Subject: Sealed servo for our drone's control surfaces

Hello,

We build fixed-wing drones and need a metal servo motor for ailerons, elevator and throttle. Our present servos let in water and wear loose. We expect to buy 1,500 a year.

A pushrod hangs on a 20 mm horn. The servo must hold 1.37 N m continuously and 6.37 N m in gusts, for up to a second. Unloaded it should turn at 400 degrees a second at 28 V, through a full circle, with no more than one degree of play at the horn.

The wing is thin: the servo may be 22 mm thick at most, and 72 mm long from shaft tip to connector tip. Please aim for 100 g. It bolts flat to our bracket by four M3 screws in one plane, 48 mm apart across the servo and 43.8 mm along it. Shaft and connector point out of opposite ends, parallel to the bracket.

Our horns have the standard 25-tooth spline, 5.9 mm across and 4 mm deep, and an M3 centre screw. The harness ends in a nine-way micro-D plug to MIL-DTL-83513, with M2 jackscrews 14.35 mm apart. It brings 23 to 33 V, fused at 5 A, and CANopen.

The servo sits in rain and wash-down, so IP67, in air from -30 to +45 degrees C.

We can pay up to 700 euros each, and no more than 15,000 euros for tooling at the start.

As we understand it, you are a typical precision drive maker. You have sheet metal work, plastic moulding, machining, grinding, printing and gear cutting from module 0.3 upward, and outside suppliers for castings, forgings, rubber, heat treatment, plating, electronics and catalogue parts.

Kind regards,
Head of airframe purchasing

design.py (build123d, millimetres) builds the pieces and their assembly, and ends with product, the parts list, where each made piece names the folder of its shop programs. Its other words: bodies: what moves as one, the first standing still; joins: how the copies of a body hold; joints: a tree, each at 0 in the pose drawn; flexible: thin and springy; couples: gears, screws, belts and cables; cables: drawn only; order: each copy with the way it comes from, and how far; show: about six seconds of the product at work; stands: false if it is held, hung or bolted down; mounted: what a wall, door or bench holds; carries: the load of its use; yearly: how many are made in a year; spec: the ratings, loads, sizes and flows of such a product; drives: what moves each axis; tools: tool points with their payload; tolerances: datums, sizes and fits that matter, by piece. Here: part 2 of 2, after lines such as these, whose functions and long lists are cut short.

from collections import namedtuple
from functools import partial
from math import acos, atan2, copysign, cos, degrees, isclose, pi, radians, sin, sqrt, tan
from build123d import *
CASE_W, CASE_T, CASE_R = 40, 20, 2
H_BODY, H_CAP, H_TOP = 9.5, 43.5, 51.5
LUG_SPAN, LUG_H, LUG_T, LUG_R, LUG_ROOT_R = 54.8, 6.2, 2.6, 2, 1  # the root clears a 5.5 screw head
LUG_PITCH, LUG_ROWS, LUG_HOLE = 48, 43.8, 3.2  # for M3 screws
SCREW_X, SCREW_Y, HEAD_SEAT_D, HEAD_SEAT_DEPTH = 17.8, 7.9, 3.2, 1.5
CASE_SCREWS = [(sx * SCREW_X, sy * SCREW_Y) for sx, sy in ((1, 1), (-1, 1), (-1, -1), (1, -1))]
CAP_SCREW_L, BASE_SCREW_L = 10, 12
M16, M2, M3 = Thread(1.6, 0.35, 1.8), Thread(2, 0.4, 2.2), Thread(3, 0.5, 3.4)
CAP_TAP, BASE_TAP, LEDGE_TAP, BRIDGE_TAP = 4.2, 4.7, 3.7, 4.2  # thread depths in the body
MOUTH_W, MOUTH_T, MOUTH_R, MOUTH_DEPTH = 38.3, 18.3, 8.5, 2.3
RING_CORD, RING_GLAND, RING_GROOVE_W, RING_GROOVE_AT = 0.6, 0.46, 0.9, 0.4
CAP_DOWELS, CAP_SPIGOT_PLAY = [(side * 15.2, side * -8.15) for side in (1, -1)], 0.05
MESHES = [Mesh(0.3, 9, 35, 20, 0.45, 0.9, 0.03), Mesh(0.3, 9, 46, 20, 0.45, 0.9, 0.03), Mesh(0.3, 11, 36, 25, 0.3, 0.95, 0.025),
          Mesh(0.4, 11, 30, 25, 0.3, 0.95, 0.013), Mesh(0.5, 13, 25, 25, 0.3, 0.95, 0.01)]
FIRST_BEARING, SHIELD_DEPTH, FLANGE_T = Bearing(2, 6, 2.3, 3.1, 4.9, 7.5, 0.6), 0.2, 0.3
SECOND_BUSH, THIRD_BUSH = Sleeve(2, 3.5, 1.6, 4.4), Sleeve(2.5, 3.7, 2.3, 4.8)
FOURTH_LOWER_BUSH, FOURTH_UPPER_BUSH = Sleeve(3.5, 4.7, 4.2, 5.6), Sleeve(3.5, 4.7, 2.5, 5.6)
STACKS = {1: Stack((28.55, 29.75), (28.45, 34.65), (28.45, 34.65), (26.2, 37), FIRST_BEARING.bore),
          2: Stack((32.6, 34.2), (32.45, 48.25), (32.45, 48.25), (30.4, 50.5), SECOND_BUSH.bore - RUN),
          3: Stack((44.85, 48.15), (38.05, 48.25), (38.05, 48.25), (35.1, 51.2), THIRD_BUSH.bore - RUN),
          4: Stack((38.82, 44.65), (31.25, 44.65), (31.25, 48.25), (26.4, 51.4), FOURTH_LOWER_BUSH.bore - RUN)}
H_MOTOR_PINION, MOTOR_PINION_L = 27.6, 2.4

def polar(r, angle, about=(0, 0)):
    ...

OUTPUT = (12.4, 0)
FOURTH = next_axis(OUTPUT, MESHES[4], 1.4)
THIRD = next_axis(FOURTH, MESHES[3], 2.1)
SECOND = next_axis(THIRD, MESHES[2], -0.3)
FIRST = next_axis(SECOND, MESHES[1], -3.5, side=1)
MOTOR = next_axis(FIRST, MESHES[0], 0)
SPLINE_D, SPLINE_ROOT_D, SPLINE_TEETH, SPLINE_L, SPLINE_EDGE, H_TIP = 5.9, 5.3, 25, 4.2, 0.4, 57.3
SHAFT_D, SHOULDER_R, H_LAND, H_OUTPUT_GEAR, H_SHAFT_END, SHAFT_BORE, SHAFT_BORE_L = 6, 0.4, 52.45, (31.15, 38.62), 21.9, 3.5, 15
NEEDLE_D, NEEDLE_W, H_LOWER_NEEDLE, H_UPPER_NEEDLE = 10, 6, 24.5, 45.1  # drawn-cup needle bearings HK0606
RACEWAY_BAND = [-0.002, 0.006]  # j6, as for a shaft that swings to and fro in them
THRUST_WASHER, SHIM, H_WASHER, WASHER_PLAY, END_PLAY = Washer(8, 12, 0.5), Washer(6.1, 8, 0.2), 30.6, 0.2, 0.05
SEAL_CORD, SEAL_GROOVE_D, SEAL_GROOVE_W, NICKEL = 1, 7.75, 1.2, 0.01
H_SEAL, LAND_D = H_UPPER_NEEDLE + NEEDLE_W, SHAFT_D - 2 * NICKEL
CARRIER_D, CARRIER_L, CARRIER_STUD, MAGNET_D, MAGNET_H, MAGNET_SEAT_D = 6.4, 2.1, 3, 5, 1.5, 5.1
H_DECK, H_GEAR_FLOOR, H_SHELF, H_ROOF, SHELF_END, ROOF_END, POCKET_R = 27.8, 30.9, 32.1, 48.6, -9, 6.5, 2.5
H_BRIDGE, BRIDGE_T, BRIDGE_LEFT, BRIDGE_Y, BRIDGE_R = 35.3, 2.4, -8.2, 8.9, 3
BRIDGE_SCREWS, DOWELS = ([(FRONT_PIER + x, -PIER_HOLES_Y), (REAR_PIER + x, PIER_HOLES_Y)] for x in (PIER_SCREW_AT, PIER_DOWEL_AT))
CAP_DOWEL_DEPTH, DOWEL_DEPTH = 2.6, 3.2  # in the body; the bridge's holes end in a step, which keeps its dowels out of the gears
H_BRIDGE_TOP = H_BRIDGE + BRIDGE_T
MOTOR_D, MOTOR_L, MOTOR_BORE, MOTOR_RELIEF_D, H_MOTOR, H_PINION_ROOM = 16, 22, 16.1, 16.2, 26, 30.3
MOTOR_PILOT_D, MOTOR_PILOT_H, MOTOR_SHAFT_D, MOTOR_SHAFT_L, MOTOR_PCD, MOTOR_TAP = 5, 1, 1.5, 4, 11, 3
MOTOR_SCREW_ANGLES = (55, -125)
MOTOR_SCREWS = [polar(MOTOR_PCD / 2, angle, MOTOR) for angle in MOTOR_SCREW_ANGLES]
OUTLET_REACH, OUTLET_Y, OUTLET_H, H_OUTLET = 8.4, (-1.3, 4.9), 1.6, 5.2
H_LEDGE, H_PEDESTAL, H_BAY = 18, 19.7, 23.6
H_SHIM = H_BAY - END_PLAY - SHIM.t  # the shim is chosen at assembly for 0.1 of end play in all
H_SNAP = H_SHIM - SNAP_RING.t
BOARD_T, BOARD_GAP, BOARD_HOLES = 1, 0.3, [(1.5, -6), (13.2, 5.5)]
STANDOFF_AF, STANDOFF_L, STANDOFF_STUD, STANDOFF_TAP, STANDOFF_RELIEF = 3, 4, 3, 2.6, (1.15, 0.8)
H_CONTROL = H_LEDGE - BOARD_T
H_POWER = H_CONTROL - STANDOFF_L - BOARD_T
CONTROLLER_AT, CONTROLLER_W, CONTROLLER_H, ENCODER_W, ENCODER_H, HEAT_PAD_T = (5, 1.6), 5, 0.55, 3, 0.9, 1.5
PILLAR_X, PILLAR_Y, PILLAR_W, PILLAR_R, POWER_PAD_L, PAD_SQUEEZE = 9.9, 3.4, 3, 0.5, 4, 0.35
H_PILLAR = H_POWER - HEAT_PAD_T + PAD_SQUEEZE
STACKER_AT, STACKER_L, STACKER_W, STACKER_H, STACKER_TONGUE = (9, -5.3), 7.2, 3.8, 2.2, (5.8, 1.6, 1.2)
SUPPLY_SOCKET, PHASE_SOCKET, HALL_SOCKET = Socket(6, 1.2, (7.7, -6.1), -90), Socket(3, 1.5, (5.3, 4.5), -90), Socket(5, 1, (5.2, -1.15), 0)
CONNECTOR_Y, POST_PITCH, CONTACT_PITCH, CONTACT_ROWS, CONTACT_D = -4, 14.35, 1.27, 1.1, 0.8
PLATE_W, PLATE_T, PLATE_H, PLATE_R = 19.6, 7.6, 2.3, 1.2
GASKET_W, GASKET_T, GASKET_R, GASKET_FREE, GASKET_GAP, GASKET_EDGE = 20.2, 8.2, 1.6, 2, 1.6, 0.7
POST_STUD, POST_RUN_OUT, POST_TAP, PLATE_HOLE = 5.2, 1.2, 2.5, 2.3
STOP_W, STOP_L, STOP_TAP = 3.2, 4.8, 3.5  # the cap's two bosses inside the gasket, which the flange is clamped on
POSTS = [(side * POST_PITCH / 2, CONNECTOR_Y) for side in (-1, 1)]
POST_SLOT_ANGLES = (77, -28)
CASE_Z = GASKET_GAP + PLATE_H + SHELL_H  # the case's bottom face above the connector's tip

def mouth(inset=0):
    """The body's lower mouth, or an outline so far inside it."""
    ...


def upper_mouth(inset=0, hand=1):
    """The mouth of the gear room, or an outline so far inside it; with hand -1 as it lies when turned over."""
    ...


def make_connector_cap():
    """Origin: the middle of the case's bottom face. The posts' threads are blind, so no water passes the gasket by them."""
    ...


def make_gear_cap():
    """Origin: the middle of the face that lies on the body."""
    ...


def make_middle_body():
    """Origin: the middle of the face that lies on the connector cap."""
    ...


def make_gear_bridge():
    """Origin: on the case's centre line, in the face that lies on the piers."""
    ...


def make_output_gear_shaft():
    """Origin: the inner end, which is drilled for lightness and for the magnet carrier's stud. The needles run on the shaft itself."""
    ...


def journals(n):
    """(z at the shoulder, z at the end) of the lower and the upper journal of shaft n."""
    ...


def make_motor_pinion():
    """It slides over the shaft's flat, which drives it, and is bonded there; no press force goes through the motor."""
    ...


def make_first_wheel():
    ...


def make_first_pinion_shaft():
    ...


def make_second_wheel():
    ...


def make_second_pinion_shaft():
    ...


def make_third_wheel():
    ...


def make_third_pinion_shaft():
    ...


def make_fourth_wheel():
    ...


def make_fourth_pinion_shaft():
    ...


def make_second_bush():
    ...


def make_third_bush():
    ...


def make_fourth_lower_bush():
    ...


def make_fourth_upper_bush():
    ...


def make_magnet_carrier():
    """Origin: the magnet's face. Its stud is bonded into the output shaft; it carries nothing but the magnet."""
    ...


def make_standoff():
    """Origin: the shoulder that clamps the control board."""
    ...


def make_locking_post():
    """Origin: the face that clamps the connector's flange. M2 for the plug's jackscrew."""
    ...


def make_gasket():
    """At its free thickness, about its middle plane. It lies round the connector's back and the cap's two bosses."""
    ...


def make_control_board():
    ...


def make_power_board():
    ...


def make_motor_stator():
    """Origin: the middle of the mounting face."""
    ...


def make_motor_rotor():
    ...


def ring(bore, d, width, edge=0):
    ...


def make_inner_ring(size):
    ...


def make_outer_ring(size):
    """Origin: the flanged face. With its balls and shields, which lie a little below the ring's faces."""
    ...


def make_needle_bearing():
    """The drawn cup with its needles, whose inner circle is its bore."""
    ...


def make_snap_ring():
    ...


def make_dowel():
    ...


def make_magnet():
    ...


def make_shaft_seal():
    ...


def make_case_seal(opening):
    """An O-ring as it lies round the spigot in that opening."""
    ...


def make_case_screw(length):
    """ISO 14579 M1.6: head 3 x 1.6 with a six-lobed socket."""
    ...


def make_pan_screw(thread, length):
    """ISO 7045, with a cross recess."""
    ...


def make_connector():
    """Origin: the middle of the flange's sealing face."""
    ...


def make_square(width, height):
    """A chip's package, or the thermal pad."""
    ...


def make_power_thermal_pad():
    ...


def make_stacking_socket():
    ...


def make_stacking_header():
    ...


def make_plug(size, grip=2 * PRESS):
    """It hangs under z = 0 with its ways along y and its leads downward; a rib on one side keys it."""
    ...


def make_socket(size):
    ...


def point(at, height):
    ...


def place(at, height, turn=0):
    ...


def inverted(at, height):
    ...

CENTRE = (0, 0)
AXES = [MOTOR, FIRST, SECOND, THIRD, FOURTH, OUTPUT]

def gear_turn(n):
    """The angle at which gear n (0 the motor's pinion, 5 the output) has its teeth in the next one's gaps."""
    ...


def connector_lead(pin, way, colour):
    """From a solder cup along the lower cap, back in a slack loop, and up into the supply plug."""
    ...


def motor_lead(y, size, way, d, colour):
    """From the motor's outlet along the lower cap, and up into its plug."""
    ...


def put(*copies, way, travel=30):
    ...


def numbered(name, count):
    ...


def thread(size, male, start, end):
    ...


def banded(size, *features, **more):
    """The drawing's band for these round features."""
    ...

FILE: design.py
def in_one_setup(*seats):
    """The band for seats and dowel holes that are cut together; each is (places, z of the mouth, way in)."""
    return banded("H6", *[[*at, z + way] for places, z, way in seats for at in places], position=0.012)


UP, DOWN, LEFT, RIGHT, FRONT = [0, 0, 1], [0, 0, -1], [-1, 0, 0], [1, 0, 0], [0, -1, 0]
POWER_LEAD_D, THIN_LEAD_D, BEND_R, LOOP_R, LOOP_X = 0.7, 0.5, 2.2, 2.4, 13  # PTFE leads, AWG 26 and 32
GEARS = ["rotor", "first gear", "second gear", "third gear", "fourth gear", "output"]
PINIONS = ["Motor pinion-1", "First pinion shaft-1", "Second pinion shaft-1", "Third pinion shaft-1", "Fourth pinion shaft-1"]
WHEELS = ["First wheel-1", "Second wheel-1", "Third wheel-1", "Fourth wheel-1", "Output gear shaft-1"]
BODY_DOWELS = [*numbered("Dowel", 2), *numbered("Cap dowel", 2)]
H_GEARS = [H_MOTOR, *(sum(STACKS[n].pinion) / 2 for n in STACKS), H_OUTPUT_GEAR[0]]
RING_AT = RING_GROOVE_AT + RING_GROOVE_W / 2
FIRST_BEARINGS = [inverted(FIRST, H_DECK + FIRST_BEARING.flange_t), place(FIRST, H_BRIDGE - FIRST_BEARING.flange_t)]

if __name__ == "__main__":
    cap_screw, base_screw = make_case_screw(CAP_SCREW_L), make_case_screw(BASE_SCREW_L)
    motor_screw, board_screw, bridge_screw = make_pan_screw(M16, 4), make_pan_screw(M16, 3), make_pan_screw(M16, 6)
    standoff, post, dowel, needle_bearing = make_standoff(), make_locking_post(), make_dowel(), make_needle_bearing()
    outer_ring, inner_ring, second_bush, third_bush = make_outer_ring(FIRST_BEARING), make_inner_ring(FIRST_BEARING), make_second_bush(), make_third_bush()
    assembly = Compound(children=[
        place(CENTRE, H_BODY) * make_middle_body(),  # Middle body-1
        place(CENTRE, H_CAP) * make_gear_cap(),  # Gear cap-1
        place(CENTRE, 0) * make_connector_cap(),  # Connector cap-1
        *[place(at, H_TOP - HEAD_SEAT_DEPTH) * cap_screw for at in CASE_SCREWS],  # Top screw
        *[inverted(at, HEAD_SEAT_DEPTH) * base_screw for at in CASE_SCREWS],  # Bottom screw
        place(CENTRE, H_BODY + RING_AT) * make_case_seal(mouth),  # Case seal-1
        place(CENTRE, H_CAP - RING_AT) * make_case_seal(upper_mouth),  # Upper case seal-1
        *[place(at, H_CAP - CAP_DOWEL_DEPTH) * dowel for at in CAP_DOWELS],  # Cap dowel
        place(OUTPUT, H_SEAL + SEAL_GROOVE_W / 2) * make_shaft_seal(),  # Shaft seal-1
        place(OUTPUT, H_SHAFT_END) * make_output_gear_shaft(),  # Output gear shaft-1
        *[place(OUTPUT, height) * needle_bearing for height in (H_LOWER_NEEDLE, H_UPPER_NEEDLE)],  # Needle bearing
        place(OUTPUT, H_WASHER) * ring(*THRUST_WASHER),  # Thrust washer-1
        place(OUTPUT, H_SHIM) * ring(*SHIM),  # Shim-1
        place(OUTPUT, H_SNAP) * make_snap_ring(),  # Snap ring-1
        place(OUTPUT, H_SHAFT_END - CARRIER_L) * make_magnet_carrier(),  # Magnet carrier-1
        place(OUTPUT, H_SHAFT_END - CARRIER_L) * make_magnet(),  # Encoder magnet-1
        place(MOTOR, H_MOTOR) * make_motor_stator(),  # Motor stator-1
        place(MOTOR, H_MOTOR, gear_turn(0)) * make_motor_rotor(),  # Motor rotor-1
        *[place(at, H_DECK) * motor_screw for at in MOTOR_SCREWS],  # Motor screw
        place(MOTOR, H_MOTOR_PINION, gear_turn(0)) * make_motor_pinion(),  # Motor pinion-1
        place(FIRST, STACKS[1].wheel[0], gear_turn(1)) * make_first_wheel(),  # First wheel-1
        place(FIRST, STACKS[1].pinion[0], gear_turn(1)) * make_first_pinion_shaft(),  # First pinion shaft-1
        place(SECOND, STACKS[2].wheel[0], gear_turn(2)) * make_second_wheel(),  # Second wheel-1
        place(SECOND, STACKS[2].pinion[0], gear_turn(2)) * make_second_pinion_shaft(),  # Second pinion shaft-1
        place(THIRD, STACKS[3].wheel[0], gear_turn(3)) * make_third_wheel(),  # Third wheel-1
        place(THIRD, STACKS[3].pinion[0], gear_turn(3)) * make_third_pinion_shaft(),  # Third pinion shaft-1
        place(FOURTH, STACKS[4].wheel[0], gear_turn(4)) * make_fourth_wheel(),  # Fourth wheel-1
        place(FOURTH, STACKS[4].pinion[0], gear_turn(4)) * make_fourth_pinion_shaft(),  # Fourth pinion shaft-1
        *[at * outer_ring for at in FIRST_BEARINGS],  # First bearing outer ring
        *[at * inner_ring for at in FIRST_BEARINGS],  # First bearing inner ring
        *[at * second_bush for at in (inverted(SECOND, H_SHELF + FLANGE_T), place(SECOND, H_ROOF - FLANGE_T))],  # Second bush
        *[at * third_bush for at in (inverted(THIRD, H_BRIDGE_TOP + FLANGE_T), place(THIRD, H_ROOF - FLANGE_T))],  # Third bush
        inverted(FOURTH, H_GEAR_FLOOR + FLANGE_T) * make_fourth_lower_bush(),  # Fourth lower bush-1
        place(FOURTH, H_ROOF - FLANGE_T) * make_fourth_upper_bush(),  # Fourth upper bush-1
        place(CENTRE, H_BRIDGE) * make_gear_bridge(),  # Gear bridge-1
        *[place(at, H_BRIDGE - DOWEL_DEPTH) * dowel for at in DOWELS],  # Dowel
        *[place(at, H_BRIDGE_TOP) * bridge_screw for at in BRIDGE_SCREWS],  # Bridge screw
        place(CENTRE, H_CONTROL) * make_control_board(),  # Control board-1
        place(CONTROLLER_AT, H_LEDGE) * make_square(CONTROLLER_W, CONTROLLER_H),  # Controller chip-1
        place(CONTROLLER_AT, H_LEDGE + CONTROLLER_H) * make_square(CONTROLLER_W, HEAT_PAD_T),  # Thermal pad-1
        place(OUTPUT, H_LEDGE) * make_square(ENCODER_W, ENCODER_H),  # Encoder chip-1
        place(STACKER_AT, H_CONTROL) * make_stacking_header(),  # Stacking header-1
        *[place(at, H_CONTROL) * standoff for at in BOARD_HOLES],  # Standoff
        place(CENTRE, H_POWER) * make_power_board(),  # Power board-1
        place((PILLAR_X, PILLAR_Y + PILLAR_R / 2), H_PILLAR) * make_power_thermal_pad(),  # Power thermal pad-1
        place(STACKER_AT, H_POWER + BOARD_T) * make_stacking_socket(),  # Stacking socket-1
        *[inverted(at, H_POWER) * board_screw for at in BOARD_HOLES],  # Board screw
        place(SUPPLY_SOCKET.at, H_POWER, SUPPLY_SOCKET.turn) * make_socket(SUPPLY_SOCKET),  # Supply socket-1
        place(SUPPLY_SOCKET.at, H_POWER, SUPPLY_SOCKET.turn) * make_plug(SUPPLY_SOCKET),  # Supply plug-1
        place(PHASE_SOCKET.at, H_POWER, PHASE_SOCKET.turn) * make_socket(PHASE_SOCKET),  # Phase socket-1
        place(PHASE_SOCKET.at, H_POWER, PHASE_SOCKET.turn) * make_plug(PHASE_SOCKET),  # Phase plug-1
        place(HALL_SOCKET.at, H_POWER, HALL_SOCKET.turn) * make_socket(HALL_SOCKET),  # Hall socket-1
        place(HALL_SOCKET.at, H_POWER, HALL_SOCKET.turn) * make_plug(HALL_SOCKET),  # Hall plug-1
        place((0, CONNECTOR_Y), -GASKET_GAP / 2) * make_gasket(),  # Gasket-1
        place((0, CONNECTOR_Y), -GASKET_GAP) * make_connector(),  # Connector-1
        *[place(at, -GASKET_GAP - PLATE_H, turn) * post for at, turn in zip(POSTS, POST_SLOT_ANGLES)],  # Locking post
    ])

CASE = {"material": "aluminium 6061-T6", "finish": "#1c1e20 anodised aluminium"}
HARD = {"material": "case-hardening steel 16MnCr5", "finish": "steel"}
BRONZE = {"material": "phosphor bronze", "finish": "bronze"}
BLDC = "slotted four-pole brushless motor 16 x 22 with Hall sensors and flatted shaft, 28 V, 24800 rpm, 39 mN m and 3.8 A at stall"
F692 = "flanged ball bearing F692 2x6x2.3, clearance C3"
STACKER = "board-to-board connector DF12, 20-way, 0.5 pitch, 4 high"

product = {
    "name": "Sealed flat UAV servo, 28 V, CAN",
    "yearly": 1500,
    "pieces": {
        "Middle body": {"folder": "middle_body", **CASE,
                        "threads": [thread(M16, False, [*at, H_LEDGE - H_BODY], [*at, H_LEDGE - H_BODY + LEDGE_TAP]) for at in BOARD_HOLES]},
        "Gear cap": {"folder": "gear_cap", **CASE},
        "Connector cap": {"folder": "connector_cap", **CASE,
                          "threads": [thread(M2, False, [*at, -GASKET_GAP], [*at, STOP_TAP - GASKET_GAP]) for at in POSTS]},
        "Gear bridge": {"folder": "gear_bridge", "material": CASE["material"], "finish": "aluminium"},
        "Output gear shaft": {"folder": "output_gear_shaft", **HARD, "finish": "#c8cacc nickel"},
        "Motor pinion": {"folder": "motor_pinion", **HARD},
        "First wheel": {"folder": "first_wheel", **HARD},
        "First pinion shaft": {"folder": "first_pinion_shaft", **HARD},
        "Second wheel": {"folder": "second_wheel", **HARD},
        "Second pinion shaft": {"folder": "second_pinion_shaft", **HARD},
        "Third wheel": {"folder": "third_wheel", **HARD},
        "Third pinion shaft": {"folder": "third_pinion_shaft", **HARD},
        "Fourth wheel": {"folder": "fourth_wheel", **HARD},
        "Fourth pinion shaft": {"folder": "fourth_pinion_shaft", **HARD},
        "Second bush": {"folder": "second_bush", **BRONZE},
        "Third bush": {"folder": "third_bush", **BRONZE},
        "Fourth lower bush": {"folder": "fourth_lower_bush", **BRONZE},
        "Fourth upper bush": {"folder": "fourth_upper_bush", **BRONZE},
        "Magnet carrier": {"folder": "magnet_carrier", "material": "brass C360", "finish": "brass"},
        "Standoff": {"folder": "standoff", "material": "brass C360", "finish": "brass",
                     "threads": [thread(M16, True, [0, 0, STANDOFF_RELIEF[1]], [0, 0, STANDOFF_STUD])]},
        "Locking post": {"folder": "locking_post", "material": "stainless steel 303", "finish": "stainless steel",
                         "threads": [thread(M2, True, [0, 0, POST_RUN_OUT], [0, 0, POST_STUD])]},
        "Gasket": {"folder": "gasket", "material": "silicone", "finish": "#8c1820 rubber"},
        "Control board": {"folder": "control_board", "material": "FR4", "finish": "green plastic"},
        "Power board": {"folder": "power_board", "material": "FR4", "finish": "green plastic"},
        "Motor stator": {"bought": BLDC, "finish": "steel", "grams": 16,
                         "threads": [thread(M16, False, [*polar(MOTOR_PCD / 2, a), 0], [*polar(MOTOR_PCD / 2, a), -MOTOR_TAP]) for a in MOTOR_SCREW_ANGLES]},
        "Motor rotor": {"bought": BLDC, "finish": "steel", "grams": 4},
        "Needle bearing": {"bought": "drawn-cup needle bearing HK0606 6x10x6", "finish": "steel", "grams": 1.5},
        "First bearing outer ring": {"bought": F692, "finish": "steel", "grams": 0.3},
        "First bearing inner ring": {"bought": F692, "finish": "steel", "grams": 0.07},
        "Thrust washer": {"bought": "hardened shim washer 8x12x0.5", "material": "spring steel", "finish": "steel"},
        "Shim": {"bought": "hardened shim washer 6x8x0.2", "material": "spring steel", "finish": "steel"},
        "Snap ring": {"bought": "snap ring SW6 for a 6 shaft, 0.7 thick", "material": "spring steel", "finish": "steel", "flexible": True},
        "Encoder magnet": {"bought": "diametral NdFeB magnet 5 x 1.5", "finish": "nickel", "grams": 0.2},
        "Top screw": {"bought": "ISO14579 M1.6x10 hexalobular socket screw A2", "material": "stainless steel 304", "finish": "stainless steel",
                      "threads": [thread(M16, True, [0, 0, 0], [0, 0, -CAP_SCREW_L])]},
        "Bottom screw": {"bought": "ISO14579 M1.6x12 hexalobular socket screw A2", "material": "stainless steel 304", "finish": "stainless steel",
                         "threads": [thread(M16, True, [0, 0, 0], [0, 0, -BASE_SCREW_L])]},
        "Motor screw": {"bought": "ISO7045 M1.6x4"},
        "Board screw": {"bought": "ISO7045 M1.6x3"},
        "Bridge screw": {"bought": "ISO7045 M1.6x6"},
        "Dowel": {"bought": "ISO2338 2x5"},
        "Cap dowel": {"bought": "ISO2338 2x5", "material": "stainless steel 304", "finish": "stainless steel"},  # outside the ring, so fitted with sealant
        "Case seal": {"bought": "silicone O-ring 30 x 0.6", "material": "silicone", "finish": "#8c1820 rubber"},
        "Upper case seal": {"bought": "silicone O-ring 29 x 0.6", "material": "silicone", "finish": "#8c1820 rubber"},
        "Shaft seal": {"bought": "low-temperature NBR O-ring 6 x 1, 70 Shore A", "material": "rubber NBR", "finish": "black rubber"},
        "Connector": {"bought": "sealed micro-D socket connector, 9-way, solder cups, 3 A a contact (J30JM-9ZKS)", "finish": "#c8cacc nickel", "grams": 2},
        "Controller chip": {"bought": "STM32G431 controller chip, QFN-32, 0.15 W", "finish": "black plastic", "grams": 0.1},
        "Encoder chip": {"bought": "MA730 14-bit magnetic encoder chip, QFN-16", "finish": "black plastic", "grams": 0.03},
        "Thermal pad": {"bought": "self-adhesive thermal pad 5 x 5 x 1.5, 3 W/mK", "material": "silicone", "finish": "grey rubber"},
        "Power thermal pad": {"bought": "self-adhesive thermal pad 3 x 4 x 1.5, 3 W/mK", "material": "silicone", "finish": "grey rubber"},
        "Stacking header": {"bought": f"{STACKER}, header", "material": "PA6", "finish": "beige plastic", "grams": 0.1},
        "Stacking socket": {"bought": f"{STACKER}, socket", "material": "PA6", "finish": "beige plastic", "grams": 0.1},
        **{f"{name} {half}": {"bought": f"keyed upright wire-to-board {half}, {size.ways}-way, {size.pitch} pitch, {amps} A a contact", "material": "PA6", "finish": finish, "grams": 0.08}
           for name, size, amps in (("Supply", SUPPLY_SOCKET, 3), ("Phase", PHASE_SOCKET, 3), ("Hall", HALL_SOCKET, 1))
           for half, finish in (("socket", "beige plastic"), ("plug", "white plastic"))},
    },
    "bodies": {
        "frame": ["Middle body-1"],
        "output": ["Output gear shaft-1", "Snap ring-1", "Magnet carrier-1", "Encoder magnet-1"],
        "rotor": ["Motor rotor-1", "Motor pinion-1"],
        "first gear": [WHEELS[0], PINIONS[1], *numbered("First bearing inner ring", 2)],
        **{GEARS[n]: [WHEELS[n - 1], PINIONS[n]] for n in (2, 3, 4)},
    },
    # All screws, standoffs and posts go in with thread locker; meshes, journals and O-rings are greased.
    "joins": [
        *[[WHEELS[n - 1], PINIONS[n], "press"] for n in STACKS],
        ["Motor pinion-1", "Motor rotor-1", "glue"],
        # The bushes go in with retaining compound, for when the case is hot; a sizing pin pushed through each then brings its bore back to size
        *[[copy, "Middle body-1", "press"] for copy in ("Needle bearing-1", "First bearing outer ring-1", "Second bush-1", "Fourth lower bush-1", *BODY_DOWELS)],
        *[[copy, "Gear cap-1", "press"] for copy in ("Needle bearing-2", "Second bush-2", "Third bush-2", "Fourth upper bush-1")],
        *[[copy, "Gear bridge-1", "press"] for copy in ("Third bush-1", "First bearing outer ring-2")],
        # The ball bearings' inner rings are push fits, size on size, and stop on the shaft's shoulders
        *[[copy, PINIONS[1], "press"] for copy in numbered("First bearing inner ring", 2)],
        ["Snap ring-1", "Output gear shaft-1", "snap"],
        ["Magnet carrier-1", "Output gear shaft-1", "glue"],
        ["Encoder magnet-1", "Magnet carrier-1", "glue"],
        *[[copy, "Control board-1", "solder"] for copy in ("Controller chip-1", "Encoder chip-1", "Stacking header-1")],
        *[[f"{name} socket-1", "Power board-1", "solder"] for name in ("Stacking", "Supply", "Phase", "Hall")],
        # The plugs are held by their contacts' springs and a friction lock, and come out by hand
        *[[f"{name} plug-1", f"{name} socket-1", "press"] for name in ("Supply", "Phase", "Hall")],
        ["Thermal pad-1", "Controller chip-1", "glue"],
        ["Power thermal pad-1", "Connector cap-1", "glue"],
    ],
    "joints": [
        {"name": "output", "type": "hinge", "on": "frame", "moves": "output", "at": point(OUTPUT, H_GEARS[5]), "axis": UP, "range": [-180, 180]},
        *[{"name": GEARS[n], "type": "hinge", "on": "frame", "moves": GEARS[n], "at": point(AXES[n], H_GEARS[n]), "axis": UP} for n in (4, 3, 2, 1, 0)],
    ],
    "couples": [{"follows": GEARS[n], "drive": GEARS[n + 1], "ratio": -MESHES[n].wheel / MESHES[n].pinion, "between": [PINIONS[n], WHEELS[n]]}
                for n in (4, 3, 2, 1, 0)],
    # The motor is wound to give the speed against the drag of gears and seal. It could give more than the peak, so the controller limits the current:
    # each servo is trimmed to 6.37 N m on the test stand. That is about 2.7 A and never over 3, which 23 V or a winding 50 K warm still give.
    # Rated torque takes 0.6 A and heats the winding by 2.4 W; stall heats it by 54 W, so the controller allows that for a second only.
    # The last three meshes share the height so that their flanks bear alike: 2330 MPa at stall, 3% under their static limit, and 1080 at rated torque.
    # Stall with a 20 mm horn loads each needle bearing with 840 N at most, against a static rating of 1220.
    "drives": [{"joint": "output", "by": ["Motor stator-1", "Motor rotor-1"], "rated": 1.37, "peak": 6.37, "speed": 400, "brake": False}],
    "tools": [{"on": "Output gear shaft-1", "at": point(OUTPUT, H_TIP), "payload_kg": 7}],
    # Rails: +28 V (23 to 33 V; 3 A at stall at most, contacts and leads for 6 A) on micro-D contacts 4 and 8, return on 5 and 9, by the supply plug
    #   to the power board, and by the stacking connector to the control board. 3.3 V, 0.15 A, from the control board's step-down regulator
    #   for controller, encoder, current amplifier, Hall sensors and CAN transceiver. The gate driver makes its own rails.
    #   On the power board a MOSFET in the return blocks a reversed supply; behind it lie a suppressor that clamps under 40 V and the
    #   bulk capacitor. The fuse is the aircraft's. The case carries no current: 10 nF and 1 Mohm tie it to the boards' ground.
    # Motor: the power board's 60 V bridge with gate driver, by three leads and the phase plug. Its shunt gives the controller 1 V an ampere
    #   through a differential amplifier on the control board.
    # Hall sensors: five leads and the Hall plug, to the controller's inputs. Output encoder: on the control board, read over SPI.
    # CAN: contacts 6 and 7, by the supply plug and the stacking connector to the transceiver. There is no brake, fan or stop button.
    "cables": [
        *[connector_lead(pin, way, colour) for way, (pin, colour) in enumerate([(5, "black"), (9, "black"), (7, "green"), (6, "yellow"), (4, "red"), (8, "red")], 1)],
        *[motor_lead(OUTLET_Y[1] - 2.3 + 0.9 * k, PHASE_SOCKET, k + 1, POWER_LEAD_D, colour) for k, colour in enumerate(("brown", "orange", "yellow"))],
        *[motor_lead(OUTLET_Y[0] + 0.4 + 0.6 * k, HALL_SOCKET, k + 1, THIN_LEAD_D, colour) for k, colour in enumerate(("red", "green", "blue", "grey", "black"))],
    ],
    "order": [
        {"put": ["Middle body-1"]},
        put("Needle bearing-1", "Second bush-1", "Fourth lower bush-1", *BODY_DOWELS, way=UP),
        put("First bearing outer ring-1", "First bearing inner ring-1", way=UP),
        {"group": "motor", "steps": [{"put": ["Motor stator-1", "Motor rotor-1"]}, put("Motor pinion-1", way=UP)]},
        put("@motor", way=DOWN),
        put(*numbered("Motor screw", 2), way=UP),
        *[{"group": GEARS[n], "steps": [{"put": [PINIONS[n]]}, put(WHEELS[n - 1], way=UP if n > 2 else DOWN)]} for n in STACKS],
        put("@first gear", way=UP),
        put("@second gear", way=UP),
        {"group": "bridge", "steps": [{"put": ["Gear bridge-1"]}, put("Third bush-1", way=UP), put("First bearing outer ring-2", "First bearing inner ring-2", way=DOWN)]},
        put("@bridge", way=UP),
        put(*numbered("Bridge screw", 2), way=UP),
        put("Thrust washer-1", way=UP),
        put("Output gear shaft-1", way=UP),
        put("Shim-1", way=DOWN),
        put("Snap ring-1", way=DOWN),
        put("@fourth gear", way=UP),
        put("@third gear", way=UP),
        {"group": "magnet", "steps": [{"put": ["Magnet carrier-1"]}, put("Encoder magnet-1", way=DOWN)]},
        put("@magnet", way=DOWN),
        {"group": "gear cap", "steps": [{"put": ["Gear cap-1"]}, put("Shaft seal-1", way=DOWN), put("Needle bearing-2", way=DOWN),
                                        put("Second bush-2", "Third bush-2", "Fourth upper bush-1", way=DOWN), put("Upper case seal-1", way=DOWN)]},
        put("@gear cap", way=UP),  # over a thin greased sleeve on the spline, which keeps its teeth off the seal and is then drawn out
        put(*numbered("Top screw", 4), way=UP),
        {"group": "control board", "steps": [{"put": ["Control board-1"]}, put("Controller chip-1", "Encoder chip-1", way=UP),
                                             put("Stacking header-1", way=DOWN), put("Thermal pad-1", way=UP)]},
        put("@control board", way=DOWN),
        put(*numbered("Standoff", 2), way=DOWN),
        {"group": "power board", "steps": [{"put": ["Power board-1"]}, put("Stacking socket-1", way=UP),
                                           put("Supply socket-1", "Phase socket-1", "Hall socket-1", way=DOWN)]},
        put("@power board", way=DOWN),
        put(*numbered("Board screw", 2), way=DOWN),
        put("Phase plug-1", "Hall plug-1", way=DOWN),
        {"group": "connector cap", "steps": [{"put": ["Connector cap-1"]}, put("Gasket-1", way=DOWN), put("Connector-1", way=DOWN),
                                             put(*numbered("Locking post", 2), way=DOWN), put("Case seal-1", way=UP), put("Power thermal pad-1", way=UP)]},
        put("Supply plug-1", way=DOWN),  # with the cap held beside the body on its leads
        put("@connector cap", way=DOWN),
        put(*numbered("Bottom screw", 4), way=DOWN),
    ],
    "show": [{"move": {"output": 60}, "seconds": 0.8}, {"move": {"output": -60}, "seconds": 1}, {"move": {"output": 180}, "seconds": 1.4},
             {"move": {"output": -180}, "seconds": 1.8}, {"move": {"output": 0}, "seconds": 1}],

    # Dowel holes and bearing seats are cut in one set-up in each piece, so that the needle bearings line up within 0.02
    # The last three shafts' play shows at the horn, so their seats, journals and sized bushes are held close
    "tolerances": {
        "Middle body": in_one_setup((CAP_DOWELS, H_CAP - H_BODY, -1), ([FOURTH], H_GEAR_FLOOR - H_BODY, -1), ([OUTPUT], H_WASHER - H_BODY, -1)),
        "Gear cap": {**in_one_setup((CAP_DOWELS, 0, 1), ([THIRD, FOURTH], H_ROOF - H_CAP, 1), ([OUTPUT], H_UPPER_NEEDLE - H_CAP, 1)),
                     "datums": [[0, (CASE_T + MOUTH_T) / 4, 0], *[[*at, CAP_DOWEL_DEPTH / 2] for at in CAP_DOWELS]]},
        "Gear bridge": in_one_setup(([THIRD], 0, 1)),
        **{name: banded("JS6", [size.bore / 2, 0, size.length / 2]) for name, size in
           (("Third bush", THIRD_BUSH), ("Fourth lower bush", FOURTH_LOWER_BUSH), ("Fourth upper bush", FOURTH_UPPER_BUSH))},
        **{name: banded("js5", *[[STACKS[n].journal / 2, 0, sum(ends) / 2] for ends in journals(n)]) for name, n in (("Third pinion shaft", 3), ("Fourth pinion shaft", 4))},
        "Output gear shaft": banded(RACEWAY_BAND, *[[SHAFT_D / 2, 0, h + NEEDLE_W / 2 - H_SHAFT_END] for h in (H_LOWER_NEEDLE, H_UPPER_NEEDLE)]),
    },
    "stands": False,
    "mounted": ["Gear cap-1", "Connector cap-1"],
    "carries": [{"on": ["Output gear shaft-1"], "newtons": 69, "way": [1, 0, 0]}],  # the pushrod's rated force on a 20 mm horn
    "spec": {"grams": 100, "size": [LUG_SPAN, CASE_T, CASE_Z + H_TIP], "volts": 28, "ip": 67,
             "mates": [["Output gear shaft-1", "M3"], ["Gear cap-1", f"holes {LUG_PITCH}"], ["Connector cap-1", f"holes {LUG_PITCH}"]],
             "loads": [{"joint": "output", "newton_metres": 6.37},
                       {"on": "Output gear shaft-1", "newtons": 319, "way": [1, 0, 0], "at": point(OUTPUT, H_TIP - SPLINE_L / 2)}]},  # the pushrod at stall
}
